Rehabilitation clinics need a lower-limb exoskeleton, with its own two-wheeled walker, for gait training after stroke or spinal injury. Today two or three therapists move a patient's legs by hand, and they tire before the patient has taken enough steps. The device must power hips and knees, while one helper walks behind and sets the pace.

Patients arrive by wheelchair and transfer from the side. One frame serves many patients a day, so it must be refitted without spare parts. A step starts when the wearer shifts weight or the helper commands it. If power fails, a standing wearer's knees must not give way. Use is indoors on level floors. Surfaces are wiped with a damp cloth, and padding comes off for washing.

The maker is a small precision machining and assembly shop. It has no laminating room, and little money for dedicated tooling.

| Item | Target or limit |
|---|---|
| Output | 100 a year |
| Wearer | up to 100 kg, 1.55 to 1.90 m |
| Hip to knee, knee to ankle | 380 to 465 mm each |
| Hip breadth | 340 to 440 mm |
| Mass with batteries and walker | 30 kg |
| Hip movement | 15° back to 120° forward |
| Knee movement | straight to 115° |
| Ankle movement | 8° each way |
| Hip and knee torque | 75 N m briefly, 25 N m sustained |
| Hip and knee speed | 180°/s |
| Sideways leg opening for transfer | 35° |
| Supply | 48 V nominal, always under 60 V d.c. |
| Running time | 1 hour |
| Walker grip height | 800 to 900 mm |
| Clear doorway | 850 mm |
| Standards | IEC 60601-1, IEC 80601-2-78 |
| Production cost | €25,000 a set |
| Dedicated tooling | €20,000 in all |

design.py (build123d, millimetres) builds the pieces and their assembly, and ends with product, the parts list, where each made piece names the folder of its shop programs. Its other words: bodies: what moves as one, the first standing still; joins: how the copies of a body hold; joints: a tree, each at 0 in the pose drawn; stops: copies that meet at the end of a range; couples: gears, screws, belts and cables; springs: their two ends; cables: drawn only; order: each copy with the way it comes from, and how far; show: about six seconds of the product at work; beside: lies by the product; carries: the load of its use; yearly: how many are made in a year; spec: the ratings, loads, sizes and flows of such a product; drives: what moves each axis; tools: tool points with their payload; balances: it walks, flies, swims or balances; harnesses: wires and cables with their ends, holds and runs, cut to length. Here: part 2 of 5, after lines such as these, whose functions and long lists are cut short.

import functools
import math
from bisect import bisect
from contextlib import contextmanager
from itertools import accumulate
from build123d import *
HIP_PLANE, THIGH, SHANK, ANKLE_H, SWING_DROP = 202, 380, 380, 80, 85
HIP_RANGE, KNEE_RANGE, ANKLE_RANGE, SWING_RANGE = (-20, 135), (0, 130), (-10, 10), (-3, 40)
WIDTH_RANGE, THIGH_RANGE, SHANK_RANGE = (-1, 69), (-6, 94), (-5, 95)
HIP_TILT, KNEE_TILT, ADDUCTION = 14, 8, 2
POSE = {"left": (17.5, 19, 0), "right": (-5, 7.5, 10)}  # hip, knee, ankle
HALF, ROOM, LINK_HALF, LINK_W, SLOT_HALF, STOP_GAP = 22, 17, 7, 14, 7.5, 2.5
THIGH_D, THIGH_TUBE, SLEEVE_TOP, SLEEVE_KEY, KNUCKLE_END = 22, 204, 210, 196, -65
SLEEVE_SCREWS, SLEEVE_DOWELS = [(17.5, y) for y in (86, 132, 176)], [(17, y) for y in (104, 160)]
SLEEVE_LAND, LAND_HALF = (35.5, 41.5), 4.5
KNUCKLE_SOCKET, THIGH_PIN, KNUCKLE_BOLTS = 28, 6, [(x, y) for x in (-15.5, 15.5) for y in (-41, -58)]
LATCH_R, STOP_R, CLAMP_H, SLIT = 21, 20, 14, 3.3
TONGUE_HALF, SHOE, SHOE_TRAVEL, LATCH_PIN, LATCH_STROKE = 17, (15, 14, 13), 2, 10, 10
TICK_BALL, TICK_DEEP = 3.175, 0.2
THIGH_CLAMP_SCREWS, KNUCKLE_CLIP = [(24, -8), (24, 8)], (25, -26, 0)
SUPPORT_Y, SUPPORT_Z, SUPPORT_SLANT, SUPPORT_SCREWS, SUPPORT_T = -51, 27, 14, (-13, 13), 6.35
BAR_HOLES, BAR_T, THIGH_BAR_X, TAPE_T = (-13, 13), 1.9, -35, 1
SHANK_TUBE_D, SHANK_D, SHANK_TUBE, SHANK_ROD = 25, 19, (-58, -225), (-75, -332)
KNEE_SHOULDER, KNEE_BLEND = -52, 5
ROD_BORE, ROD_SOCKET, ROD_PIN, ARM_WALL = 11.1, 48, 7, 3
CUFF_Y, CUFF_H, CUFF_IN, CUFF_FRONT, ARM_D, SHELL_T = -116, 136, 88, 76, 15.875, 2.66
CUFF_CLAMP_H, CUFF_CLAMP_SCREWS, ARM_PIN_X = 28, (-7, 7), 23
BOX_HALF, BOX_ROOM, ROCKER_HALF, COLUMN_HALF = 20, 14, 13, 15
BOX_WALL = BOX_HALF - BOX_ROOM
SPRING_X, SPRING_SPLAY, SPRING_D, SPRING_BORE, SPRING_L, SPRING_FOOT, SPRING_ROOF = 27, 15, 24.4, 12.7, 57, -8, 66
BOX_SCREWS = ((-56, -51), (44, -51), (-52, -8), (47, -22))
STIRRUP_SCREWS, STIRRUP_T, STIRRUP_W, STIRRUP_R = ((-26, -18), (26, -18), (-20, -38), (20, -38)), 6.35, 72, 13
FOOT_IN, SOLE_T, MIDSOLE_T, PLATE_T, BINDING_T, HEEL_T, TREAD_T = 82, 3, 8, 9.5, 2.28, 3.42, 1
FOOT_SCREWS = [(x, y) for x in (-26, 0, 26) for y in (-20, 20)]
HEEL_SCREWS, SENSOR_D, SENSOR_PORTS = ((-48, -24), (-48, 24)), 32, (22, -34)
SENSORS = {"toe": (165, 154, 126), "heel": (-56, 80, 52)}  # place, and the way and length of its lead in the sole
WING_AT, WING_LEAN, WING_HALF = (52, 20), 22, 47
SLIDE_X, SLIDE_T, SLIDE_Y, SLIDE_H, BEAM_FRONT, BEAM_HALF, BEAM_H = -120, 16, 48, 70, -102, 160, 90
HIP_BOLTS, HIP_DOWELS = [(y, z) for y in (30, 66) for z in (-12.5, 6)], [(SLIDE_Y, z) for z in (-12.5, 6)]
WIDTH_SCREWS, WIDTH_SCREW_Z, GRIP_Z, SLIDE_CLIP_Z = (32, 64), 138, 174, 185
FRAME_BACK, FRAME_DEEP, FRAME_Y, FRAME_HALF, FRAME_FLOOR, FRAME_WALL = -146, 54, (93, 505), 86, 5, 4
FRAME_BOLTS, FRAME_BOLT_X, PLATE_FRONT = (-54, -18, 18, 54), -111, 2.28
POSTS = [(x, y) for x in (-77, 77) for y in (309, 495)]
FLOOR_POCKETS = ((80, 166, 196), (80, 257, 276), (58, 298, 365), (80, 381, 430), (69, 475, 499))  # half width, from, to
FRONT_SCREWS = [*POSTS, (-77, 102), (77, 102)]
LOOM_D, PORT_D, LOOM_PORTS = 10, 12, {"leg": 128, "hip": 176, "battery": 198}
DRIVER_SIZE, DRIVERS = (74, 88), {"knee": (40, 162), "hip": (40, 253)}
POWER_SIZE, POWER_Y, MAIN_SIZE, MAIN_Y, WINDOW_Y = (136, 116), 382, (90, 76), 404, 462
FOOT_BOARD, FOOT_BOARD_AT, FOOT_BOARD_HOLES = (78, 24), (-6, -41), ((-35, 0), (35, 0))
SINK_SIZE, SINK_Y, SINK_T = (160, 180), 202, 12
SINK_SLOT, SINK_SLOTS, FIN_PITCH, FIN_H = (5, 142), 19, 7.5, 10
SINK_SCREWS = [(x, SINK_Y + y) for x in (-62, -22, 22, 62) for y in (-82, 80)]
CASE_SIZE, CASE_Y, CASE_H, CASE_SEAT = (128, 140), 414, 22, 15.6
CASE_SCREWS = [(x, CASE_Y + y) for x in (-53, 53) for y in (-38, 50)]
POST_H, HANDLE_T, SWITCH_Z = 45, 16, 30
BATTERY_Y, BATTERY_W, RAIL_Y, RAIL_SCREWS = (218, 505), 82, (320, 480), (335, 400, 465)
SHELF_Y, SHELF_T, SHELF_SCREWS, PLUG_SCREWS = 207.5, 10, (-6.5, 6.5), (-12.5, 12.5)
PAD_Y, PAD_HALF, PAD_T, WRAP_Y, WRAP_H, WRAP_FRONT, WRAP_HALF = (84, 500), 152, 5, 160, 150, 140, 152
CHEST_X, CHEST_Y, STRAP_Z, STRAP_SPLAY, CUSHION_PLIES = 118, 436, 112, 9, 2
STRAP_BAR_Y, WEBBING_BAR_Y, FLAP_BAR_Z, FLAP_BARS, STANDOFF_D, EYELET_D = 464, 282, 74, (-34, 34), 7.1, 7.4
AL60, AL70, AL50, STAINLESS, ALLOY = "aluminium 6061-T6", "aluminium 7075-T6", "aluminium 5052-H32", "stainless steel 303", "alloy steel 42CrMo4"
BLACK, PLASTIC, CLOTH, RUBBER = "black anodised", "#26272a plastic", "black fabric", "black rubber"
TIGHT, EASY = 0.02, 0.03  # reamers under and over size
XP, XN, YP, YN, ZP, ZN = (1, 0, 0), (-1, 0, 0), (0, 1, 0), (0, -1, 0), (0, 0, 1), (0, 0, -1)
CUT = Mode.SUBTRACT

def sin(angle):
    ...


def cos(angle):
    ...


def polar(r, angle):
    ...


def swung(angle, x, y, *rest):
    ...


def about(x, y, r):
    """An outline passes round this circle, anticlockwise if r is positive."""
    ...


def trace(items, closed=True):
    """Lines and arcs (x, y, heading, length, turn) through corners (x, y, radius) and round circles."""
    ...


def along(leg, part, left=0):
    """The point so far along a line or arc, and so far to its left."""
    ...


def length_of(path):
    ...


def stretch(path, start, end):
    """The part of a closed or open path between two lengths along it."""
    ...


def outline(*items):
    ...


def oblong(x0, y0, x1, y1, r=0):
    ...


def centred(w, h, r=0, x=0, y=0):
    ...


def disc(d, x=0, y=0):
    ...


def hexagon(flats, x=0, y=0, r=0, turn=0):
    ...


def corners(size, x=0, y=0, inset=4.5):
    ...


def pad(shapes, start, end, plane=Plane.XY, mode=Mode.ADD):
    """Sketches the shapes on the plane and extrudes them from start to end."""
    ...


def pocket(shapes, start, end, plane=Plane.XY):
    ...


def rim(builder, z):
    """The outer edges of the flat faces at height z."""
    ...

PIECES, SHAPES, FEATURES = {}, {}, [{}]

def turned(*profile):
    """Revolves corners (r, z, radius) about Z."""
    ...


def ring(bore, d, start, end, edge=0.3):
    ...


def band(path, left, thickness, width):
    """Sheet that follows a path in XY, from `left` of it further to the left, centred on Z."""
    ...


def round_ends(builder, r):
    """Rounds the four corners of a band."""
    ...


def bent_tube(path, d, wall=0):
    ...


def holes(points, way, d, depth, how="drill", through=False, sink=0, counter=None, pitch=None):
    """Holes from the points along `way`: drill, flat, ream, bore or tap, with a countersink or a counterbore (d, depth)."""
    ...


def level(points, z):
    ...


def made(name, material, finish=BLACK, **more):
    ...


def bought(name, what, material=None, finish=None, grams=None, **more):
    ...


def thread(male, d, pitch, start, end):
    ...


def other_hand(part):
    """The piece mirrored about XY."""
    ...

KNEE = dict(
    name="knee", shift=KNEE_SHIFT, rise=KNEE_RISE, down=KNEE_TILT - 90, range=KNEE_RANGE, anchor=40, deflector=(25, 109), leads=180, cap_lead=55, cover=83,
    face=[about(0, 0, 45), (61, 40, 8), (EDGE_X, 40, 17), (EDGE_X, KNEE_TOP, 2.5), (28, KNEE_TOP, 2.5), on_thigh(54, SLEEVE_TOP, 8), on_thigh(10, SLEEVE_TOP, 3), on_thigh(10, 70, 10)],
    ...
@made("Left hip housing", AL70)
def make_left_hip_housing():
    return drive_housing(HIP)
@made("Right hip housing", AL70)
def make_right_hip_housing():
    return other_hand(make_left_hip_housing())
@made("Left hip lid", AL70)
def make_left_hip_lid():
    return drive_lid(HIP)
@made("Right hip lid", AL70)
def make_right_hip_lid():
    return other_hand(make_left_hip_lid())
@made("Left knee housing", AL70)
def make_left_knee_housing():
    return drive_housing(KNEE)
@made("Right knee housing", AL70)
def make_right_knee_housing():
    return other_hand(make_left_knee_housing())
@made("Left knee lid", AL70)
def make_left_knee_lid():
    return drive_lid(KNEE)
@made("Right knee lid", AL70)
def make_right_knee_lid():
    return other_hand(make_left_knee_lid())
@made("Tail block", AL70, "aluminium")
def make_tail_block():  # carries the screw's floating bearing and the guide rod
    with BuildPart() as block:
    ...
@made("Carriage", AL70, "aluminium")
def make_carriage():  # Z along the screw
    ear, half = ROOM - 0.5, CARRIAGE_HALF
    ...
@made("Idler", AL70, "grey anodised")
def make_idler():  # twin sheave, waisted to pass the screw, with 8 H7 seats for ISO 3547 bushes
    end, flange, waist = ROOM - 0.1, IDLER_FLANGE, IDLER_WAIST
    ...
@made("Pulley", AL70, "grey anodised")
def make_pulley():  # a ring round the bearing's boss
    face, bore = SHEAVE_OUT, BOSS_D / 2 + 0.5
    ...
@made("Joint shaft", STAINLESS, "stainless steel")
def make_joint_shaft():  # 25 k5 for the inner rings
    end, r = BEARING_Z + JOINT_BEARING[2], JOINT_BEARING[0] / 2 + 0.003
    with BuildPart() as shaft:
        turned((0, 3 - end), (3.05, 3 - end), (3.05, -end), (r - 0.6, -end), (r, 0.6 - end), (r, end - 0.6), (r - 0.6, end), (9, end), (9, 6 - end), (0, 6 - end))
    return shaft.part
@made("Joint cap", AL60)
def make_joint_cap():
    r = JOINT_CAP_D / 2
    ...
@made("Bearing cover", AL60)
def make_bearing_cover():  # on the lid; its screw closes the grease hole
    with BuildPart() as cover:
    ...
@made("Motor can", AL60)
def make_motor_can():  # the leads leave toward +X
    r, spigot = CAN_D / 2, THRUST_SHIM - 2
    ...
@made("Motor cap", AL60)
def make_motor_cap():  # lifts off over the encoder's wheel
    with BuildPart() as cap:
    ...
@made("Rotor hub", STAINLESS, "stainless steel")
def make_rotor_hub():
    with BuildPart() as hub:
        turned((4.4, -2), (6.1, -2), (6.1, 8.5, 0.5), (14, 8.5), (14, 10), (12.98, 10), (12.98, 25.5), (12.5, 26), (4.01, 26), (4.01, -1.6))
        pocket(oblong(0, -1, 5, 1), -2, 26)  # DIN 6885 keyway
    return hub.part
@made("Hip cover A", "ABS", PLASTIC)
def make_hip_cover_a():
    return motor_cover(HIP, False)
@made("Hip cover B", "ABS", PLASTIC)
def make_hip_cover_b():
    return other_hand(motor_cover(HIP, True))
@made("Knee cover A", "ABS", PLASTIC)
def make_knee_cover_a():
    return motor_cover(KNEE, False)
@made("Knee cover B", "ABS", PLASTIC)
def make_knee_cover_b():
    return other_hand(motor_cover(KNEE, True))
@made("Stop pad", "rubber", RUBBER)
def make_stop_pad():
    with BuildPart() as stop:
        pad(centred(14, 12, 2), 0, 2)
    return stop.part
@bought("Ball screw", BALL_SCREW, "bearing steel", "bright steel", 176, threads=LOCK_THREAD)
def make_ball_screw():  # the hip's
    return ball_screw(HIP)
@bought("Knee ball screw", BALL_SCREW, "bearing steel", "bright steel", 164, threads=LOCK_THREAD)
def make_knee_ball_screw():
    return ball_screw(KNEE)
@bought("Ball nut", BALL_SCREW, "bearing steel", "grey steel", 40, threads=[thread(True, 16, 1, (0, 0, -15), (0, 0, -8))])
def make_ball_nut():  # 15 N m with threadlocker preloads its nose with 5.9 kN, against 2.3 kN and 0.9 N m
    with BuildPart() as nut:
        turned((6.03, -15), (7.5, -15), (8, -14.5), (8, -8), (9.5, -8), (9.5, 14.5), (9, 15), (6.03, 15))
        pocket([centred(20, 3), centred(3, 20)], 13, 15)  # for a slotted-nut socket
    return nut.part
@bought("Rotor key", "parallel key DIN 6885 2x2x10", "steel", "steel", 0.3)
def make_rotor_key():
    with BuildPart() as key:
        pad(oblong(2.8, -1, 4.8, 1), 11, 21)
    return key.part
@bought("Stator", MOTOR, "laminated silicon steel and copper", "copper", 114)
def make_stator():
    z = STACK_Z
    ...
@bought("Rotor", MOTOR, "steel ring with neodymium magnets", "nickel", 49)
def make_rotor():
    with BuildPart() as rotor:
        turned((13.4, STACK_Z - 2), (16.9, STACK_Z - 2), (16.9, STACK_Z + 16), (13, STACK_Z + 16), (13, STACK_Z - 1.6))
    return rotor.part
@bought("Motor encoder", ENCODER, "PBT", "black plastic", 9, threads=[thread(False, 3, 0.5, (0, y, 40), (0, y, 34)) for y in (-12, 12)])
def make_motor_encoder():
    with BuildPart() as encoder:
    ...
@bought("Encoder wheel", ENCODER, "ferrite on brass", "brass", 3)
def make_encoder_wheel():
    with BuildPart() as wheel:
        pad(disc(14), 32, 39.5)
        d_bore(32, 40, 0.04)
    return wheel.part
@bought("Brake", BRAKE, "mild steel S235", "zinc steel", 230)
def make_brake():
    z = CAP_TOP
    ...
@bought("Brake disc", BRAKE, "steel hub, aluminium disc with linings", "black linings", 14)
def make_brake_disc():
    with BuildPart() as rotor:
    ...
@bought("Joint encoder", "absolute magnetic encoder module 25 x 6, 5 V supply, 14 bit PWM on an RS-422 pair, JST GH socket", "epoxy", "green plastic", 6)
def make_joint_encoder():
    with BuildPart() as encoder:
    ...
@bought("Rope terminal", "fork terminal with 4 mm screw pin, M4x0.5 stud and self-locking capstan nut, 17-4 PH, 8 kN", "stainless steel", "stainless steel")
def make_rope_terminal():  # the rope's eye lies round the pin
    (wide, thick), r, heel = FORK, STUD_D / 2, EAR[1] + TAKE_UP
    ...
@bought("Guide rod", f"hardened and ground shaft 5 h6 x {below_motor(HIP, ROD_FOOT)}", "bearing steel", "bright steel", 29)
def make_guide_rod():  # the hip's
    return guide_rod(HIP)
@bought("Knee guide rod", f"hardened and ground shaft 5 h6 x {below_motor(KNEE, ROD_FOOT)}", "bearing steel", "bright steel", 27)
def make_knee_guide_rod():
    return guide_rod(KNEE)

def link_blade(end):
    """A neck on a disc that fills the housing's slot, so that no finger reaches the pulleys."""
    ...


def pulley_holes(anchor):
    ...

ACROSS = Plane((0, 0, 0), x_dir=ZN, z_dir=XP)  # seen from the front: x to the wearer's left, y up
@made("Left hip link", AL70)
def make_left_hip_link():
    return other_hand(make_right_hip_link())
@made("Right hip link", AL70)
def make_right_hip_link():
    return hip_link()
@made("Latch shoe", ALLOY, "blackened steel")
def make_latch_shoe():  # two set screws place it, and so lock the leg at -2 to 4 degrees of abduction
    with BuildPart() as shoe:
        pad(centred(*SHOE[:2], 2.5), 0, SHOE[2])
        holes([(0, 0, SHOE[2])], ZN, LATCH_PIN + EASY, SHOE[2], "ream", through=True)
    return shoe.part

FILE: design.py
def stop_pin_at(side):
    return -STOP_R * cos(sum(SWING_RANGE) / 2), side * STOP_R * sin(sum(SWING_RANGE) / 2)


@made("Knuckle", AL70)
def make_knuckle():  # origin on the swing-out pin
    gap = LINK_W + 0.05
    side = [(17, KNUCKLE_END), (21.5, -60, 2), (21.5, -50, 10), (25, -38, 10), (25, 12, 5), (gap, 12), (gap, -35.5, 3.3)]
    with BuildPart() as knuckle:
        pad(outline(*side, *[(-x, *rest) for x, *rest in side[::-1]]), -16, 16)
        pad(outline(about(0, 0, 12), (-16, -30, 20), (-16, KNUCKLE_END), (16, KNUCKLE_END), (16, -30, 20)), -30, 30, ACROSS, Mode.INTERSECT)
        holes([(25, 0, 0)], XN, 10 - TIGHT, 50, "ream", through=True)
        holes([(25, *stop_pin_at(side)) for side in (-1, 1)], XN, 6 - TIGHT, 11, "ream", through=True)  # one for each leg
        holes([KNUCKLE_CLIP], XN, 3, 11, "tap", through=True)
        holes([(-25, -LATCH_R, 0)], XP, 16, 11, "tap", through=True, pitch=1.5)
        holes([(0, KNUCKLE_END, 0)], YP, THIGH_D, KNUCKLE_SOCKET, "bore")
        holes([(0, KNUCKLE_END + KNUCKLE_SOCKET - THIGH_PIN, 16)], ZN, 4, 32, through=True)
        holes(level(KNUCKLE_BOLTS, 16), ZN, 5.5, 32, through=True)  # they pass beside the tube
    return knuckle.part


def keyway(d, start, end):
    """A keyway toward +X whose ends stop the slide; on both flanks, where the drives' moment gives no stress, a round tick every 10 mm."""
    pocket(centred(4.06, end - start + 4, 2, 0, (start + end) / 2), d / 2 - 2, d, Plane.YZ)
    ticks = FEATURES[-1]["ticks"] = [(0, side * (d / 2 - TICK_DEEP), z) for side in (-1, 1) for z in range(round(start), round(end) + 1, 10)]
    pocket([disc(TICK_BALL, y + math.copysign(TICK_BALL / 2, y), z) for _, y, z in ticks], -4, 4, Plane.YZ)


@made("Thigh tube", AL70)
def make_thigh_tube():  # Z runs down the thigh. 100 N m of single stance gives 119 MPa; an eighth of the moment is left at the pin, 45 MPa at its hole
    top = KNUCKLE_END + KNUCKLE_SOCKET
    key = THIGH - SLEEVE_KEY - SWING_DROP + top
    with BuildPart() as tube:
        ring(14.3, THIGH_D - 0.04, 0, THIGH_TUBE, 0.6)
        keyway(THIGH_D, key + THIGH_RANGE[0], key + THIGH_RANGE[1])
        holes([(0, THIGH_D / 2, THIGH_PIN)], YN, 4, THIGH_D, through=True)
    return tube.part


@made("Thigh sleeve", AL70)
def make_thigh_sleeve():  # origin on the knee; closes the rear of the knee housing
    land = [swung(-90 - KNEE_RANGE[1], r, -LINK_W - STOP_GAP) for r in SLEEVE_LAND]
    with BuildPart() as sleeve:
        pad(outline((-ROOM, 38), (23, 76), (23, 182, 6), (32, 190), (32, SLEEVE_TOP), (-ROOM, SLEEVE_TOP)), -ROOM, ROOM)
        fillet(sleeve.edges().filter_by(Axis.Y).group_by(Axis.X)[0], 12)
        pad(outline(*land, (-16, 52), (-12, 44)), -LAND_HALF, LAND_HALF)  # a toe on which the link's pad ends the knee's flexion
        holes([(0, SLEEVE_TOP, 0)], YN, THIGH_D, SLEEVE_TOP - 42, "ream", through=True)
        holes([(x, SLEEVE_TOP, z) for x, z in THIGH_CLAMP_SCREWS], YN, 5, 12.5, "tap")
        holes([(-ROOM, SLEEVE_KEY, 0)], XP, 6, 6.6, "tap", through=True)
        holes(level(SLEEVE_DOWELS, ROOM), ZN, 6, 2 * ROOM, "ream", through=True)
        for side in (-1, 1):
            holes(level(SLEEVE_SCREWS, side * ROOM), (0, 0, -side), 4, 8.5, "tap")
    return sleeve.part


def clamp_screw_x(bore):
    return -bore / 2 - 6


def slit_collar(bore, nose, nose_half, high=CLAMP_H, d=5, screws=(0,)):
    """A collar on Z that cross screws draw shut at its rear."""
    r, x = bore / 2 + 4, clamp_screw_x(bore)
    pad(outline((x - 6, -9, 2), (x + 2, -9, 5), about(0, 0, r), (nose, -nose_half, 3), (nose, nose_half, 3), about(0, 0, r), (x + 2, 9, 5), (x - 6, 9, 2)), -high / 2, high / 2)
    pocket(oblong(x - 10, -SLIT / 2, 0, SLIT / 2), -high, high)
    holes([(0, 0, high / 2)], ZN, bore, high, "bore", through=True)
    holes([(x, r, z) for z in screws], YN, round(1.1 * d, 1), r - SLIT / 2, "flat", through=True, counter=(2 * d - 1, r - 8))
    holes([(x, -SLIT / 2, z) for z in screws], YN, d, 9, "tap", through=True)


@made("Thigh clamp", AL70)
def make_thigh_clamp():
    with BuildPart() as clamp:
        slit_collar(THIGH_D, 31, 13.5)
        holes(level(THIGH_CLAMP_SCREWS, CLAMP_H / 2), ZN, 5.5, CLAMP_H, through=True)
    return clamp.part


@made("Shank clamp", AL70)
def make_shank_clamp():
    with BuildPart() as clamp:
        slit_collar(SHANK_TUBE_D, 20, 7)
        holes([(20, 0, 0)], XN, 6, 8, "tap", through=True)
    return clamp.part


@made("Cuff clamp", AL70)
def make_cuff_clamp():  # two M6 at 12 N m hold 90 N m round the tube, against 63
    with BuildPart() as clamp:
        slit_collar(SHANK_TUBE_D, 38, 14, CUFF_CLAMP_H, 6, CUFF_CLAMP_SCREWS)
        holes([(38, 0, 0)], XN, 16, 22, "flat")
        holes([(ARM_PIN_X, 0, CUFF_CLAMP_H / 2)], ZN, 4, CUFF_CLAMP_H, through=True)
    return clamp.part


def support_plane():
    """The slanted face of the support block, which lies toward -Z."""
    return Plane((0, SUPPORT_Y, -SUPPORT_Z), x_dir=XP, z_dir=(0, -sin(SUPPORT_SLANT), -cos(SUPPORT_SLANT)))


@made("Support block", AL60)
def make_support_block():
    rise, face = 15 * sin(SUPPORT_SLANT) / cos(SUPPORT_SLANT), support_plane()
    with BuildPart() as block:
        pad(outline((16, SUPPORT_Y - 15), (SUPPORT_Z - rise, SUPPORT_Y - 15), (SUPPORT_Z + rise, SUPPORT_Y + 15), (16, SUPPORT_Y + 15)), -21, 21, ACROSS)
        holes(level(KNUCKLE_BOLTS, -16), ZN, 5, 14.5, "tap", through=True)
        holes([face.from_local_coords((x, 0)) for x in SUPPORT_SCREWS], -face.z_dir, 5, 12.5, "tap", through=True)
    return block.part


THIGH_LOOP = trace([(0, 0), (88, 0, 66), (88, 164, 72), (-88, 164, 72), (-88, 0, 44)])
SHIN_LOOP = trace([(0, 0), (0, 64, 52), (-128, 64, 56), (-128, -64, 56), (0, -64, 52)])
THIGH_LOOP, SHIN_LOOP = ([(*loop[-1][:3], loop[-1][3] + loop[0][3], 0), *loop[1:-1]] for loop in (THIGH_LOOP, SHIN_LOOP))


def hook_tape(path, left):
    with BuildPart() as tape:
        band(path, left, TAPE_T, 50)
    return tape.part


@made("Thigh support", AL70)
def make_thigh_support():  # open to the inside and rear for any thigh; 147 MPa at the hip's peak torque
    with BuildPart() as support:
        band(stretch(THIGH_LOOP, 0, 226), 0, SUPPORT_T, 56)
        round_ends(support, 10)
        holes([(x, 0, 0) for x in SUPPORT_SCREWS], YP, 5.5, SUPPORT_T, through=True)
        holes([(THIGH_BAR_X, 0, z) for z in BAR_HOLES], YP, 4, SUPPORT_T, "tap", through=True)
    return support.part


@made("Thigh pad", "fabric", CLOTH)
def make_thigh_pad():  # spacer knit
    with BuildPart() as liner:
        band(stretch(THIGH_LOOP, -30, 300), SUPPORT_T, 6, 66)
        round_ends(liner, 7)
    return liner.part


@bought("Thigh hook tape", "self-adhesive hook tape 50 x 125", "fabric", CLOTH, 3)
def make_thigh_hook_tape():
    return hook_tape(stretch(THIGH_LOOP, 96, 221), -TAPE_T)


@made("Thigh strap", "fabric", CLOTH)
def make_thigh_strap():  # loop-faced webbing: clamped at the rear, drawn round the thigh and laid on the hook tape
    t = TAPE_T
    path = trace([(0, -t), (88 + t, -t, 66 + t), (88 + t, 164 + t, 72 + t), (-88, 164 + t, 72), (-88, 0, 44), (THIGH_BAR_X + 12, 0)], False)
    with BuildPart() as strap:
        band(stretch(path, 58, length_of(path)), -2, 2, 50)
        pocket([disc(4.2, THIGH_BAR_X, z) for z in BAR_HOLES], -1, 3, Plane.XZ)
    return strap.part


@made("Strap bar", "stainless steel 304", "black paint")
def make_strap_bar():  # clamps a strap's end to the frame
    with BuildPart() as bar:
        pad(centred(44, 18, 5), 0, BAR_T)
        pocket([disc(4.5, x) for x in BAR_HOLES], 0, BAR_T)
    return bar.part


@made("Knee link", AL70)
def make_knee_link():
    end, y, z = SHANK_TUBE[0] - 28, KNEE_SHOULDER, LINK_HALF + KNEE_BLEND
    side = [(z, y - 2), (z, y), (LINK_HALF, y, KNEE_BLEND), (LINK_HALF, y + KNEE_BLEND + 2)]
    with BuildPart() as link:
        link_blade(y - 2)
        pad(centred(31, 31, 8), -y, -end, Plane.XZ)
        pad(outline(*side, *[(-x, *rest) for x, *rest in side[::-1]]), -LINK_W, LINK_W, ACROSS)  # blends the neck into the socket
        pulley_holes(-90 + KNEE["anchor"])
        holes([(0, end, 0)], YP, SHANK_TUBE_D, 28, "bore")
        holes([(0, SHANK_TUBE[0] - 7, -15.5)], ZP, 4, 31, through=True)
    return link.part


@made("Shank tube", AL70)
def make_shank_tube():  # Z runs down the shank
    length = SHANK_TUBE[0] - SHANK_TUBE[1]
    with BuildPart() as tube:
        ring(SHANK_D, SHANK_TUBE_D - 0.03, 0, length, 0.6)
        pocket(centred(SLIT, 70, 1.62, 0, length), -SHANK_TUBE_D, -7, Plane.YZ)  # lets the clamp squeeze
        holes([(0, SHANK_TUBE_D / 2, 7)], YN, 4, SHANK_TUBE_D, through=True)
        holes([(SHANK_TUBE_D / 2, 0, length - 9)], XN, 6.1, 4, through=True)
    return tube.part


@made("Shank rod", ALLOY, "blackened steel")
def make_shank_rod():  # tube tempered to 34 HRC: 1000 N on the toe with the ankle on its stop is 184 N m and 312 MPa, against 580 pulsating
    length, key = SHANK_ROD[0] - SHANK_ROD[1], SHANK_ROD[0] - SHANK_TUBE[1] - 9
    with BuildPart() as rod:
        ring(ROD_BORE, SHANK_D - 0.04, 0, length, 0.6)
        keyway(SHANK_D, key - SHANK_RANGE[1], key - SHANK_RANGE[0])
        holes([(0, SHANK_D / 2, length - ROD_PIN)], YN, 4, SHANK_D, through=True)
    return rod.part


ARM_X, ARM_END = CUFF_FRONT + 13, CUFF_IN + 16


@made("Cuff arm", "steel C45", "blackened steel")
def make_cuff_arm():  # in stance the knee's peak torque puts 716 N on the cuff: 63 N m, 190 MPa
    with BuildPart() as arm:
        bent_tube(trace([(16, 0), (ARM_X, 0, 50), (ARM_X, ARM_END)], False), ARM_D, ARM_WALL)
        holes([(ARM_PIN_X, 0, ARM_D / 2)], ZN, 4, ARM_D, through=True)
        holes([(ARM_X + ARM_D / 2, CUFF_IN, 0)], XN, 5, ARM_D, "tap", through=True)
    return arm.part


@bought("Arm plug", "push-in end plug for 15.9 x 3 tube", "rubber", RUBBER)
def make_arm_plug():
    r = ARM_D / 2 - ARM_WALL + 0.25
    with BuildPart() as stopper:
        turned((0, -8), (r - 1, -8), (r, -7), (r, 0), (ARM_D / 2, 0), (ARM_D / 2, 3, 2), (0, 3))
    return stopper.part


@made("Cuff mount", AL60)
def make_cuff_mount():
    with BuildPart() as mount:
        pad(outline((0, -17), (13, -17, 2), (25, -7, 4), (25, 7, 4), (13, 17, 2), (0, 17)), -10, 10)
        holes([(ARM_X - CUFF_FRONT, 0, 10)], ZN, 16, 20, "flat", through=True)
        holes([(0, y, 0) for y in (-11, 11)], XP, 4, 9, "tap")
        holes([(25, 0, 0)], XN, 5.5, 5, through=True)
    return mount.part


@made("Shin shell", AL70)
def make_shin_shell():  # covers the shin only, and leaves the calf to pad and straps
    with BuildPart() as shell:
        band(stretch(SHIN_LOOP, -54, 78), 0, SHELL_T, CUFF_H - 6)  # 716 N gives 110 MPa round the mount
        round_ends(shell, 12)
        pocket([disc(4.5, 0, z) for z in (-11, 11)], -SHELL_T, 1, Plane.YZ)
    return shell.part


@made("Shin pad", "fabric", CLOTH)
def make_shin_pad():  # spacer knit
    with BuildPart() as liner:
        band(stretch(SHIN_LOOP, -100, 124), SHELL_T, 8, CUFF_H)
        round_ends(liner, 14)
    return liner.part


@made("Shin strap", "fabric", CLOTH)
def make_shin_strap():  # loop-faced webbing: it goes round shell and calf, and closes on its own first turn
    lap = 2 + TAPE_T
    path = trace([(-60, -64), (0, -64, 52), (0, 64, 52), (-128, 64, 56), (-128, -64 - lap, 56), (lap, -64 - lap, 52 + lap), (lap, 64 + lap, 52 + lap), (-60, 64 + lap)], False)
    with BuildPart() as strap:
        band(stretch(path, 36, length_of(path) - 20), -2, 2, 50)
    return strap.part


@bought("Shin hook tape", "sew-on hook tape 50 x 125", "fabric", CLOTH, 3)
def make_shin_hook_tape():
    return hook_tape(stretch(SHIN_LOOP, -48, 72), -2 - TAPE_T)


# ======== Ankle and foot
def spring_line(end, out, up, *rest):
    """A point beside the line of the front (end = 1) or rear spring, at a height along it from the ankle's axis."""
    return swung(-end * SPRING_SPLAY, end * (SPRING_X + out), up, *rest)


def spring_way(end, sign=1):
    return (*polar(sign, 90 - end * SPRING_SPLAY), 0)


ROD_SEAT = SHANK + SHANK_ROD[1]


@made("Ankle rocker", AL70)
def make_ankle_rocker():  # the rod's 184 N m presses the socket's edges with 25 MPa
    top = ROD_SEAT + ROD_SOCKET
    side = [(33, -23, 3), spring_line(1, 13, SPRING_FOOT), spring_line(1, -15.5, SPRING_FOOT, 3.3), (COLUMN_HALF, 34, 20), (COLUMN_HALF, top - 26, 20), (13, top)]
    with BuildPart() as rocker:
        pad(outline(*side, *[(-x, *rest) for x, *rest in side[::-1]]), -ROCKER_HALF, ROCKER_HALF)
        chamfer(rim(rocker, ROCKER_HALF) + rim(rocker, -ROCKER_HALF), 1)
        holes([(0, 0, ROCKER_HALF)], ZN, 14, 2 * ROCKER_HALF, "ream", through=True)
        holes([(0, top, 0)], YN, 14, top - 22)
        holes([(0, top, 0)], YN, SHANK_D, ROD_SOCKET, "bore")
        holes([(0, ROD_SEAT + ROD_PIN, ROCKER_HALF)], ZN, 4, 2 * ROCKER_HALF, through=True)
        for end in (-1, 1):
            holes([(*spring_line(end, 0, SPRING_FOOT), 0)], spring_way(end, -1), 10 - TIGHT, 5, "ream")  # for the spring's pilot
    return rocker.part


def ankle_outline():
    return outline((-66, -58, 5), (51, -58, 5), spring_line(1, 17.5, SPRING_ROOF, 5), spring_line(1, -19, SPRING_ROOF), spring_line(-1, -19, SPRING_ROOF), spring_line(-1, 17.5, SPRING_ROOF, 5))


@made("Right ankle box", AL70)
def make_right_ankle_box():
    stop = lambda end, y: swung(-end * ANKLE_RANGE[1], end * (COLUMN_HALF + 0.02), y)  # the rocker's column meets these faces
    roof = lambda end: [spring_line(end, 13.5, SPRING_ROOF - 7, 3.3), stop(end, 58), stop(end, 63), (end * 42, 80)]
    room = outline((-49, -54.5, 3.3), (37, -54.5, 3.3), (37, -44, 2), (47, -42, 3.3), (47, -29, 3.3), (42, -27, 2), (42, -17, 2), (49, -14, 3.3), *roof(1), *roof(-1)[::-1],
                   (-57, -1, 3.3), (-47, -3, 3), (-47, -13, 3), (-58, -15, 3.3), (-60, -42, 3.3), (-49, -44, 2))
    with BuildPart() as box:
        pad(ankle_outline(), -BOX_HALF, BOX_ROOM)
        pocket(room, -BOX_ROOM, BOX_ROOM)
        hollow = [(22, 16, 6.5), (22, 2, 6.5), (48, 2, 6.5), (51, 44, 6.5)]
        pocket(outline(*hollow, *[(-x, *rest) for x, *rest in hollow[::-1]]), 3 - BOX_HALF, -BOX_ROOM)
        pad(disc(22), -BOX_ROOM, -ROCKER_HALF - 0.1)
        pocket([oblong(-70, -34, -55, -27)] + [oblong(x - 3.5, -62, x + 3.5, -50) for x in SENSOR_PORTS], 7, BOX_ROOM)  # ways for the leads
        holes([(0, 0, -ROCKER_HALF - 0.1)], ZN, 12 - TIGHT, BOX_HALF - ROCKER_HALF - 0.1, "ream", through=True)
        holes(level(BOX_SCREWS, BOX_ROOM), ZN, 3, 6.5, "tap")
        for end in (-1, 1):
            holes([(*spring_line(end, 0, SPRING_ROOF), 0)], spring_way(end, -1), 8, 9, "tap", through=True)
        holes(level(STIRRUP_SCREWS, -BOX_ROOM), ZN, 6.6, BOX_WALL, through=True, sink=13.5)
        holes([(FOOT_BOARD_AT[0] + x, FOOT_BOARD_AT[1] + y, -BOX_HALF) for x, y in FOOT_BOARD_HOLES], ZP, 3, BOX_WALL, "tap", through=True)
    return box.part


@made("Left ankle box", AL70)
def make_left_ankle_box():
    return other_hand(make_right_ankle_box())


@made("Right ankle lid", AL70)
def make_right_ankle_lid():
    with BuildPart() as lid:
        pad(ankle_outline(), BOX_ROOM, BOX_HALF)
        chamfer(rim(lid, BOX_HALF), 1)
        top = [spring_line(1, 11, SPRING_ROOF - 7, 6.5), (22, 55, 6.5)]
        hollow = outline((-48, -52, 6.5), (36, -52, 6.5), (40, -14, 6.5), *top, *[(-x, *rest) for x, *rest in top[::-1]], (-45, -6, 6.5))
        pocket(hollow - disc(32), BOX_ROOM, BOX_HALF - 2)
        pad(disc(22), ROCKER_HALF + 0.1, BOX_ROOM)
        holes([(0, 0, ROCKER_HALF + 0.1)], ZP, 12, 5, "ream")
        holes(level(BOX_SCREWS, BOX_HALF), ZN, 3.4, BOX_WALL, through=True, sink=6.8)
    return lid.part


@made("Left ankle lid", AL70)
def make_left_ankle_lid():
    return other_hand(make_right_ankle_lid())


# Preloaded 7 mm with the ankle upright, each spring works between 2.3 and 11.7 mm; the pair gives 3.1 N m a degree.
# The resting angle can be set 4 degrees either way: the springs then work between 0.4 and 13.6 mm
DIE_SPRING = "die spring ISO 10243 25 x 64, heavy load, 123 N/mm, 19.2 mm travel"


def spring_foot(end, angle):
    """Where a spring stands on the rocker, seen from the upright ankle's seat."""
    x, y = swung(-angle, end * SPRING_X, SPRING_FOOT)
    return Plane((x - end * SPRING_X, 0, y - SPRING_FOOT), x_dir=(cos(angle), 0, -sin(angle)), z_dir=(sin(angle), 0, cos(angle)))


def ankle_spring(end, angle):
    with BuildPart() as spring:
        for d, mode in ((SPRING_D, Mode.ADD), (SPRING_BORE, CUT)):
            with BuildSketch(spring_foot(end, angle), Plane.XY.offset(SPRING_L)):
                Circle(d / 2)
            loft(mode=mode)
    return spring.part


@bought("Ankle spring", DIE_SPRING, "spring steel", "red paint", 88)
def make_ankle_spring():
    return ankle_spring(1, POSE["left"][2])


@bought("Right front ankle spring", f"{DIE_SPRING}, eased", "spring steel", "red paint", 88)
def make_right_front_ankle_spring():
    return ankle_spring(1, POSE["right"][2])


@bought("Right rear ankle spring", f"{DIE_SPRING}, squeezed", "spring steel", "red paint", 88)
def make_right_rear_ankle_spring():
    return ankle_spring(-1, POSE["right"][2])


@made("Spring seat", STAINLESS, "stainless steel")
def make_spring_seat():
    with BuildPart() as seat:
        turned((0, -5), (5.5, -5), (6.1, -4.4), (6.1, 0), (10.8, 0), (10.8, 2.5), (4.1, 2.5), (4.1, 1), (0, 1))
    return seat.part

@bought("Ring knob", "stainless ring screw M8 x 20 with locking patch", "stainless steel", "stainless steel", 28, threads=[thread(True, 8, 1.25, (0, 0, 0), (0, 0, 20))])
def make_ring_knob():  # origin at its tip
    with BuildPart() as knob:
        turned((0, 0), (3.3, 0), (4, 0.7), (4, 20), (7, 20), (7, 22), (5, 24), (0, 24))
        with Locations(Location((0, 0, 32), (90, 0, 0))):
            Torus(9.5, 3.6)
    return knob.part


# Foot frame: on the floor under the ankle's level, X forward, Y outward, Z up.
PLATE_Z = SOLE_T + MIDSOLE_T
DECK = PLATE_Z + PLATE_T


def foot_corners(more):
    return [about(-32, 0, 44 + more), (60, -47 - more, 200), about(140, -1, 55 + more), about(180, -5, 40 + more), about(140, -1, 55 + more), (60, 47 + more, 200)]


def foot_outline(more=0):
    return outline(*foot_corners(more))


@made("Sole", "rubber", RUBBER)
def make_sole():
    with BuildPart() as sole:
        pad(foot_outline(1), -SOLE_T / 2, SOLE_T / 2)
    return sole.part


@made("Midsole", "foam", "black foam")
def make_midsole():  # soft, and thicker than the stirrup, so that the load buttons carry the foot
    with BuildPart() as sole:
        pad(foot_outline(1), -MIDSOLE_T / 2, MIDSOLE_T / 2)
        pocket(oblong(-STIRRUP_W / 2 - 0.5, -30.5, STIRRUP_W / 2 + 0.5, 70), -5, 5)
        for x, way, _ in SENSORS.values():
            pocket([disc(SENSOR_D + 0.6, x), Pos(x, 0) * Rot(0, 0, way) * oblong(0, -2.3, 140, 2.3)], -5, 5)
    return sole.part


# Wearer and frame put 1.5 kN on one button in walking: half its range, and 1.9 MPa on the sole
LOAD_BUTTON = "thin load button 32 x 8, 3 kN, fatigue rated, built-in overload stop to 9 kN, half bridge"


def load_button(lead):
    with BuildPart() as sensor:
        ring(0, SENSOR_D, 0, MIDSOLE_T)
        pad(disc(3.4, 0, 3.5), 10, lead, Plane.YZ)
    return sensor.part


@bought("Toe sensor", f"{LOAD_BUTTON}, long lead", "stainless steel", "stainless steel", 36)
def make_toe_sensor():
    return load_button(SENSORS["toe"][2])


@bought("Heel sensor", f"{LOAD_BUTTON}, short lead", "stainless steel", "stainless steel", 34)
def make_heel_sensor():
    return load_button(SENSORS["heel"][2])


@made("Foot plate", AL70)
def make_foot_plate():  # the left one; ribbed underneath ahead of and behind the front screws, where the moment falls off
    low = -PLATE_T / 2
    with BuildPart() as plate:
        pad(foot_outline(), low, -low)
        with BuildSketch(Plane.XY.offset(low)) as hollow:
            add(foot_outline(-5) & oblong(58, -60, 230, 60))
            add(outline((50, -25), (130, -7, 20), about(SENSORS["toe"][0], 0, SENSOR_D / 2 + 1), (130, 7, 20), (50, 25)), mode=CUT)
            fillet(hollow.vertices().group_by(Axis.X)[0], 6.5)
            add([oblong(-34, -13, 10, 13, 6.5), *[centred(52, 13.5, 6.5, -16, side * 33.5) for side in (-1, 1)]])
        extrude(amount=PLATE_T - 3, mode=CUT)
        pocket(centred(STIRRUP_W + 14, 40, 6.5, 0, 60), low, low + 2)  # clears the stirrup's bend
        holes(level(FOOT_SCREWS, -low), ZN, 5.5, PLATE_T, through=True)
        holes(level(HEEL_SCREWS, -low), ZN, 4, PLATE_T, "tap", through=True)
    return plate.part


@made("Right foot plate", AL70)
def make_right_foot_plate():
    return other_hand(make_foot_plate())


@made("Tread", "rubber", "dark grey rubber")
def make_tread():  # under the forefoot, ahead of the binding
    with BuildPart() as tread:
        pad(foot_outline(-1.5) & oblong(70, -60, 230, 60), -TREAD_T / 2, TREAD_T / 2)
    return tread.part


def stirrup_face(up):
    """A point of the ankle box's inner face, in the foot's Y and Z."""
    y, z = swung(-ADDUCTION, -BOX_HALF, up)
    return FOOT_IN + y, ANKLE_H + z


@made("Stirrup", ALLOY, "black paint")
def make_stirrup():  # tempered to 34 HRC: 1000 N on the toe bends and twists it with 350 MPa, 410 at the holes, against 580 pulsating
    with BuildPart() as stirrup:
        low = PLATE_Z - STIRRUP_T
        corner = stirrup_face((low - ANKLE_H - BOX_HALF * sin(ADDUCTION)) / cos(ADDUCTION))
        band(trace([(-30, low), (*corner, STIRRUP_R + STIRRUP_T), stirrup_face(-8)], False), 0, STIRRUP_T, STIRRUP_W)
        pocket(oblong(-13, -18, 6, 18, 8), -PLATE_Z - 1, 0, Plane.XZ)  # window and notch save weight between the screws
        pocket(oblong(stirrup_face(-28)[1], -16, ANKLE_H + 20, 16, 12), 40, FOOT_IN, Plane.YZ)
        holes([(y, PLATE_Z, x) for x, y in FOOT_SCREWS], YN, 5, STIRRUP_T, "tap", through=True)
        holes([(*stirrup_face(y), x) for x, y in STIRRUP_SCREWS], (*polar(-1, -ADDUCTION), 0), 6, STIRRUP_T, "tap", through=True)
    return stirrup.part


@made("Binding plate", AL50, "black paint")
def make_binding_plate():  # X across the foot, Y up, Z forward
    w = WING_HALF + BINDING_T
    with BuildPart() as plate:
        band(trace([(-w, 32), (-w, 0, 5), (w, 0, 5), (w, 32)], False), 0, BINDING_T, 136)
        pocket([oblong(-60, -80, 60, -34), oblong(-60, -80, -30, 38, 3), oblong(30, -80, 60, 38, 3)], -40, 1, Plane.XZ)
        pocket([disc(5.5, y, x) for x, y in FOOT_SCREWS], -5, 1, Plane.XZ)
        pocket(disc(4.2, WING_AT[1], WING_AT[0]), -60, 60, Plane.YZ)
    return plate.part


@made("Heel stop", AL50, "black paint")
def make_heel_stop():
    horn = [(-1, 31), (42, 31, 7), (42, 13, 7), (14, 13, 6)]
    with BuildPart() as stop:
        band(trace([(-72, 43), (-72, 0, 8), (-40, 0)], False), 0, HEEL_T, 64)
        pad(outline(*horn, *[(y, -z, *r) for y, z, *r in horn[::-1]]), -80, -30, Plane.YZ, Mode.INTERSECT)
        pocket([disc(4.5, *p) for p in HEEL_SCREWS], -5, 1, Plane.XZ)
    return stop.part


INSTEP = trace([(WING_HALF, -9), (WING_HALF, 82, 40), (-WING_HALF, 82, 40), (-WING_HALF, -9)], False)


@made("Binding wing", "leather", "#1b1b1d leather")
def make_binding_wing():
    with BuildPart() as wing:
        band(stretch(INSTEP, 0, 108), 0, 4, 70)
        pocket([outline((-10, side * 13), (36, side * 36), (-10, side * 36)) for side in (-1, 1)], 30, 60, Plane.YZ)
        pocket(disc(4.2), 30, 60, Plane.YZ)
    return wing.part


@made("Instep strap", "fabric", CLOTH)
def make_instep_strap():  # from the outer wing to the buckle
    with BuildPart() as strap:
        band(stretch(INSTEP, 34, length_of(INSTEP) / 2 + 6), -2, 2, 25)
    return strap.part


RATCHET = "sew-on ratchet buckle with 19 mm ladder strap"
BUCKLE_SEAT = 84


@bought("Ratchet buckle", RATCHET, "acetal", "dark grey plastic", 12)
def make_ratchet_buckle():
    with BuildPart() as buckle:
        pad(outline((-14, 0), (14, 0), (22, 9, 1), (20, 12, 1), (-6, 11, 6), (-14, 6, 2)), -14, 14)
        pocket(outline((-15, 2), (25, 2), (25, 5.2), (11.9, 5.2), (11.9, 4.2), (9, 5.2), (6, 5.2), (6, 14), (-15, 14)), -10, 10)  # the strap's way, under the pawl
    return buckle.part


@bought("Ladder strap", RATCHET, "TPU", "black plastic", 7)
def make_ladder_strap():  # from the inner wing through the buckle
    path = trace([(-WING_HALF, 25 - BUCKLE_SEAT), (-WING_HALF, 2, 40), (32, 2)], False)
    pitches = [stretch(path, length_of(path) - s - 4, length_of(path) - s) for s in range(4, 76, 4)]
    with BuildPart() as strap:
        band(path, 0, 3, 19)
        pocket([outline(along(p[0], 0, 3.2), along(p[-1], 1, 2), along(p[-1], 1, 4)) for p in pitches], -10, 10)
    return strap.part


PLUNGER = "index plunger M16x1.5, hardened pin 10, travel 10, short"


@bought("Swing latch", PLUNGER, "steel", "zinc steel", threads=[thread(True, 16, 1.5, (0, 0, 0), (0, 0, -10.5))])
def make_swing_latch():
    with BuildPart() as body:
        ring(LATCH_PIN + 0.02, 16, -10.5, 0, 0.5)
        pad(hexagon(19) - disc(LATCH_PIN + 0.02), 0, 12)
    return body.part


@bought("Latch pin", PLUNGER, "hardened steel pin with a PA6 knob", "black plastic", 26)
def make_latch_pin():  # 100 N m of single stance shears it with 4.8 kN, 61 MPa
    r, tip = LATCH_PIN / 2 - 0.02, -10.5 - LATCH_STROKE
    with BuildPart() as pin:
        turned((0, tip), (r - 0.8, tip), (r, tip + 0.8), (r, 12), (8, 12), (8, 18), (12.5, 22), (12.5, 27, 3), (0, 27))
    return pin.part


def dog_screw(length):
    with BuildPart() as screw:
        turned((0, 0), (2, 0), (2, 3), (3, 3.5), (3, length), (0, length))
        pocket(hexagon(3), length - 2.5, length)
    return screw.part


@bought("Thigh key", "dog point set screw ISO 4028 M6x10", "steel", "blackened steel", 1.4, threads=[thread(True, 6, 1, (0, 0, 3.5), (0, 0, 10))])
def make_thigh_key():
    return dog_screw(10)


@bought("Shank key", "dog point set screw ISO 4028 M6x12", "steel", "blackened steel", 1.8, threads=[thread(True, 6, 1, (0, 0, 3.5), (0, 0, 12))])
def make_shank_key():
    return dog_screw(12)


# ======== Back unit. Flat pieces lie as seen from the front: X to the wearer's left, Y up, Z forward.
@made("Pelvic beam", AL60)
def make_pelvic_beam():
    back, top = SLIDE_X - SLIDE_T + 1, SLIDE_Y + BEAM_H / 2
    with BuildPart() as beam:
        pad(centred(2 * BEAM_HALF, BEAM_H, 4, 0, SLIDE_Y), back, BEAM_FRONT)
        chamfer(rim(beam, BEAM_FRONT), 1)
        pocket(centred(400, SLIDE_H + 0.1, 0, 0, SLIDE_Y), back, SLIDE_X)
        window = [(42, 14, 8), (114, 14, 8), (114, 78, 8), (68, 78, 6.5), (68, 67, 4), (42, 67, 8)]
        pocket([oblong(-34, 14, 34, 67, 8), *[outline(*[(s * x, *rest) for x, *rest in window]) for s in (-1, 1)]], SLIDE_X, BEAM_FRONT)
        pocket([centred(34, 15, 7, s * WIDTH_SCREW_Z, SLIDE_Y) for s in (-1, 1)], SLIDE_X + 4, BEAM_FRONT)
        holes([(x, y, SLIDE_X) for x in (-WIDTH_SCREW_Z, WIDTH_SCREW_Z) for y in WIDTH_SCREWS], ZP, 8, BEAM_FRONT - SLIDE_X, "tap", through=True)
        holes([(x, top, FRAME_BOLT_X) for x in FRAME_BOLTS], YN, 8, 15, "tap")
    return beam.part


SLIDE_END = HIP_PLANE + 17


@made("Width slide", AL70)
def make_width_slide():  # origin on its front face and centre line, Z rearward
    slot = (WIDTH_SCREW_Z - WIDTH_RANGE[1] - 4, WIDTH_SCREW_Z - WIDTH_RANGE[0] + 4)
    with BuildPart() as slide:
        pad(oblong(4, -SLIDE_H / 2, SLIDE_END, SLIDE_H / 2, 5), 0, SLIDE_T)
        chamfer(rim(slide, SLIDE_T), 1)
        pocket([oblong(slot[0], y - SLIDE_Y - 4.3, slot[1], y - SLIDE_Y + 4.3, 4.29) for y in WIDTH_SCREWS] + [oblong(12, -26, 57, 26, 8)], 0, SLIDE_T)
        pocket([centred(1.3, 9, 0.64, x) for x in range(92, 165, 6)], SLIDE_T - 0.4, SLIDE_T)  # scale
        holes([(HIP_PLANE + z, y - SLIDE_Y, SLIDE_T) for y, z in HIP_BOLTS], ZN, 9, SLIDE_T, through=True, counter=(14, 8))
        holes([(HIP_PLANE + z, 0, SLIDE_T) for _, z in HIP_DOWELS], ZN, 6 + EASY, SLIDE_T, "ream", through=True)
        for edge in (-1, 1):
            holes([(GRIP_Z, edge * SLIDE_H / 2, SLIDE_T / 2)], (0, -edge, 0), 8, 16, "tap")
            holes([(SLIDE_CLIP_Z, edge * SLIDE_H / 2, SLIDE_T / 2)], (0, -edge, 0), 3, 6, "tap")
    return slide.part


@made("Hip grip core", AL60)
def make_hip_grip_core():
    with BuildPart() as core:
        turned((4.5, 0), (8, 0), (8, 12), (11, 15), (11, 78), (10, 79), (7.5, 79), (7.5, 16), (4.5, 16))
    return core.part


@bought("Hip grip", "rubber grip 22 x 64", "rubber", RUBBER, 22)
def make_hip_grip():
    with BuildPart() as grip:
        turned((11, 15), (14.5, 15, 2), (14.5, 79, 2), (11, 79))
    return grip.part


def inner_boards():
    """Centre and size of each board on the back frame's floor."""
    return [((side * x, y), DRIVER_SIZE) for x, y in DRIVERS.values() for side in (-1, 1)] + [((0, POWER_Y), POWER_SIZE)]


FRAME_MID = FRAME_DEEP / 2


@made("Back frame", AL60)
def make_back_frame():  # Z from its rear face
    (low, high), inner, deep = FRAME_Y, FRAME_HALF - FRAME_WALL, FRAME_DEEP
    side = [(71, low + 8, 7), (71, 116, 4), (inner, 116, 7), (inner, 302, 7), (71, 302, 4), (71, 316, 4), (inner, 316, 7), (inner, 486, 7), (71, 486, 4), (71, high - 4, 7)]
    bosses = [p for at, size in inner_boards() for p in corners(size, *at)]
    with BuildPart() as frame:
        pad(oblong(-FRAME_HALF, low, FRAME_HALF, high, 5), 0, deep)
        chamfer(rim(frame, 0), 1)
        pocket(outline(*side, *[(-x, *rest) for x, *rest in side[::-1]]), FRAME_FLOOR, deep)
        pocket([oblong(-x, low, x, high, 8.5) for x, low, high in FLOOR_POCKETS], 2, FRAME_FLOOR)
        pocket(centred(36, 18, 7, 0, WINDOW_Y), 0, deep)
        pocket([centred(PORT_D, 2 * PORT_D + 2, PORT_D / 2 - 0.01, y, deep) for y in LOOM_PORTS.values()], -100, 100, Plane.YZ)
        holes(level(FRONT_SCREWS, deep), ZN, 4, 9, "tap")
        holes(level(POSTS, 0), ZP, 6, 13, "tap")
        holes(level(bosses + corners(MAIN_SIZE, 0, MAIN_Y) + CASE_SCREWS, 0), ZP, 3, FRAME_FLOOR, "tap", through=True)
        holes(level(SINK_SCREWS, 0), ZP, 4, FRAME_FLOOR, "tap", through=True)
        holes([(x, low, FRAME_BOLT_X - FRAME_BACK) for x in FRAME_BOLTS], YP, 9, 8, through=True)
        for way in (-1, 1):
            holes([(way * FRAME_HALF, y, FRAME_MID) for y in RAIL_SCREWS], (-way, 0, 0), 4.5, FRAME_WALL, through=True)
            holes([(way * FRAME_HALF, SHELF_Y, FRAME_MID + z) for z in SHELF_SCREWS], (-way, 0, 0), 4.5, FRAME_WALL, through=True)
            holes([(way * SWITCH_Z, high, FRAME_MID)], YN, 16.5, 4, through=True)
            holes([(way * 78, high, FRAME_MID)], YN, 5, 10, "tap")
    return frame.part


@bought("Grommet", "rubber grommet 9 x 12 for a 4 mm wall", "rubber", RUBBER)
def make_grommet():
    half = [(4.5, 4), (7, 4, 1), (7, FRAME_WALL / 2), (PORT_D / 2, FRAME_WALL / 2)]
    with BuildPart() as grommet:
        turned(*[(r, -z, *rest) for r, z, *rest in half], *half[::-1])
    return grommet.part


def strap_plane(s):
    """A shoulder strap's frame in the torso's."""
    return Pos(0, CHEST_Y, s * STRAP_Z) * Rot(-s * STRAP_SPLAY, 0, 0) * Pos(0, -CHEST_Y)


def strap_anchors(s):
    """Where bars clamp one side's straps to the front plate: a frame on the plate's rear face, and the strap's thickness."""
    on_plate = lambda y, z, x: Location(Plane((FRAME_BACK + FRAME_DEEP, y, z), x_dir=x, z_dir=XP))
    return [(strap_plane(s) * on_plate(STRAP_BAR_Y, 0, ZP), PAD_T), (strap_plane(s) * on_plate(WEBBING_BAR_Y, 0, YP), 2),
            *[(on_plate(WRAP_Y + y, s * FLAP_BAR_Z, YP), PAD_T) for y in FLAP_BARS]]


STANDOFFS = [(-p.Z, p.Y) for s in (-1, 1) for place, _ in strap_anchors(s) for p in ((place * Pos(x, 0)).position for x in BAR_HOLES)]


@made("Front plate", AL70)
def make_front_plate():  # closes the frame and carries the harness: 345 N at the shoulders gives 143 MPa
    side = [(PAD_HALF - 3, 92, 12), (PAD_HALF - 3, 300, 100), (125, FRAME_Y[1], 20)]
    with BuildPart() as plate:
        pad(outline(*side, *[(-x, *rest) for x, *rest in side[::-1]]), 0, PLATE_FRONT)
        pocket([disc(4.5, *p) for p in FRONT_SCREWS] + [disc(STANDOFF_D, *p) for p in STANDOFFS], 0, PLATE_FRONT)
    return plate.part


@made("Heat sink", AL60)
def make_heat_sink():  # Z rearward
    with BuildPart() as sink:
        pad(centred(*SINK_SIZE, 6, 0, SINK_Y), 0, SINK_T)
        chamfer(rim(sink, SINK_T), 1)
        pocket([centred(*SINK_SLOT, 2.49, FIN_PITCH * (k - SINK_SLOTS // 2), SINK_Y) for k in range(SINK_SLOTS)], SINK_T - FIN_H, SINK_T)
        holes(level(SINK_SCREWS, SINK_T), ZN, 4.5, SINK_T, through=True)
    return sink.part


@made("Handle post", AL60)
def make_handle_post():
    with BuildPart() as post:
        ring(6.6, 15.5, 0, POST_H)
    return post.part


DOCK_SCREWS, LEAD_CLIP = ((-48, 497), (48, 497)), (52, 309)


@made("Handle", AL60)
def make_handle():  # Z rearward
    (x, low), (_, high) = POSTS[2:]
    outer = [about(x, low, 13), (x + 7, 400, 300), about(x, high, 13)]
    inner = [(x - 8, low + 8, 14), (x - 15, 400, 300), (x - 8, high - 10, 14)]
    both = lambda half: [*half, *[(-p[0], *p[1:]) for p in half[::-1]]]
    with BuildPart() as handle:
        pad(outline((0, low - 1, 150), *both(outer)) - outline((0, low + 21, 150), *both(inner)), 0, HANDLE_T)
        fillet(handle.edges().group_by(Axis.Z)[-1] + handle.edges().group_by(Axis.Z)[0], 5)
        holes(level(POSTS, HANDLE_T), ZN, 6.6, HANDLE_T, through=True, counter=(11, 6.5))
        holes(level(DOCK_SCREWS, HANDLE_T), ZN, 4, 9, "tap")
        holes([(*LEAD_CLIP, HANDLE_T)], ZN, 3, 6, "tap")
    return handle.part


@made("Computer case", "ABS", PLASTIC)
def make_computer_case():  # Z rearward
    w, h = CASE_SIZE
    with BuildPart() as case:
        for inset, mode in ((0, Mode.ADD), (2.4, CUT)):
            with BuildSketch():
                add(centred(w - 2 * inset, h - 2 * inset, 18 - inset, 0, CASE_Y))
            with BuildSketch(Plane.XY.offset(CASE_H - inset)):
                add(centred(w - 10 - 2 * inset, h - 16 - 2 * inset, 15 - inset, 0, CASE_Y + 5))
            loft(mode=mode)
            if not inset:
                chamfer(rim(case, CASE_H), 1.2)
        pad([centred(11, 10, 3, x, y) for x, y in CASE_SCREWS], 0, CASE_H - 1.5)
        for z, shape in ((CASE_H, centred(86, 104, 16, 0, CASE_Y + 8)), (CASE_H + 1, disc(46, 0, CASE_Y + 12))):  # raised panel and badge
            with BuildSketch(Plane.XY.offset(z)):
                add(shape)
            extrude(amount=1, taper=45)
        pocket(centred(62, 9, 4, 0, CASE_Y - 32), CASE_H, CASE_H + 1)
        pocket(centred(10, 14, 1.5, 51, CASE_Y - 24), CASE_H - 0.6, CASE_H)  # service port's cover
        pocket([disc(3, x, CASE_Y - 32) for x in range(-24, 25, 8)], CASE_H - 4, CASE_H)  # for the buzzer
        pocket(centred(7, 26, 3.4, CASE_Y + 10, 0), 50, 70, Plane.YZ)  # the controller's lead
        holes(level(CASE_SCREWS, CASE_H), ZN, 3.4, CASE_H, through=True, counter=(6.2, CASE_H - CASE_SEAT))
    return case.part


@made("Battery rail", AL60)
def make_battery_rail():  # Z outward from the frame's side
    with BuildPart() as rail:
        pad(oblong(-6, RAIL_Y[0], 6, RAIL_Y[1], 2), 0, 3)
        pad(oblong(-11, RAIL_Y[0], 11, RAIL_Y[1], 3), 3, 7)
        holes([(0, y, 0) for y in RAIL_SCREWS], ZP, 4, 7, "tap", through=True)
    return rail.part


BATTERY_FOOT, BATTERY_WALL, BATTERY_HALF, PACK_H, PACK_X, PACK_SOCKET = 26, 2.6, FRAME_MID - 0.5, 224, 44.5, 24
SHUT_OFF = 3  # lean of the mould's faces that shut on each other


@made("Battery dock", AL60)
def make_battery_dock():  # the pack slides down its rail onto the plug that this holds
    half = SHELF_T / 2
    with BuildPart() as dock:
        pad(outline((0, -12), (PACK_X + 19, -12, 6), (PACK_X + 19, 12, 6), (0, 12)), -half, half)
        pocket(centred(17.5, 10.2, 2.5, PACK_X), -half, half)
        holes([(PACK_X + x, 0, half) for x in PLUG_SCREWS], ZN, 3, SHELF_T, "tap", through=True)
        holes([(0, y, 0) for y in SHELF_SCREWS], XP, 4, 9, "tap")
    return dock.part


@bought("Battery plug", "XT60 panel plug with floating flange 34 x 16", "PA6", "yellow plastic", 8)
def make_battery_plug():
    with BuildPart() as body:
        pad(centred(15.5, 8.2, 1.5), -SHELF_T, 15)
        chamfer(rim(body, 15), 1)
        pad(centred(34, 16, 3) - [disc(3.4, x) for x in PLUG_SCREWS], 0, 3)
        pocket([disc(4, x) for x in (-3.6, 3.6)], 8, 15)
    return body.part


@functools.cache
def battery_skin(less=0):
    """Half of the pack's outside, or of its room: X outward from the frame's side, Y up, the seam on XY."""
    (low, high), w, r = BATTERY_Y, BATTERY_W - less, 6.5 - less
    with BuildPart() as skin:
        with BuildSketch():
            add(outline((less, low + less, r), (BATTERY_W - 21 - 0.4 * less, low + less, r), (w, low + 21 + 0.4 * less, r), (w, high - less, r), (less, high - less, r)))
        extrude(amount=BATTERY_HALF - less, taper=1)
        fillet(rim(skin, BATTERY_HALF - less), 5 - less)
        if not less:  # finger recess
            with BuildSketch(Plane.XY.offset(BATTERY_HALF)):
                add(centred(12, 36, 2.5, 15, (low + high) / 2))
            extrude(amount=-0.7, taper=20, mode=CUT)
    return skin.part


@functools.cache
def battery_notches():
    """Ways for the rail's neck, its head and the plug. They reach past the skin, and the mould's parting steps over them."""
    low = BATTERY_Y[0]
    ways = ((oblong(-3, low - 3, 5, RAIL_Y[1] + 0.4), 6.25), (oblong(2.2, low - 3, 7.8, low + 9), 11.25), (centred(30, 38, 0, PACK_X, low + 16), 11))
    with BuildPart() as notches:
        for way, depth in ways:
            with BuildSketch():
                add(way)
            extrude(amount=depth, taper=SHUT_OFF)
    return notches.part


@made("Battery shell A", "ABS", "#3a3e45 plastic")
def make_battery_shell_a():
    (low, high), floor, deep = BATTERY_Y, BATTERY_Y[0] + BATTERY_FOOT, BATTERY_HALF - BATTERY_WALL
    with BuildPart() as shell:
        with BuildSketch(Plane.XY.offset(deep + 0.5)):  # ribs behind the rail and under the cells
            add([oblong(7.6, low, 9.4, high), oblong(8, floor - 1.8, BATTERY_W, floor)])
        extrude(amount=-deep - 0.5, taper=0.6)
        add(battery_skin(1), mode=Mode.INTERSECT)
        add(battery_skin() - battery_skin(BATTERY_WALL))
        add(battery_notches(), mode=CUT)
    return shell.part


@made("Battery shell B", "ABS", "#3a3e45 plastic")
def make_battery_shell_b():
    return other_hand(make_battery_shell_a())
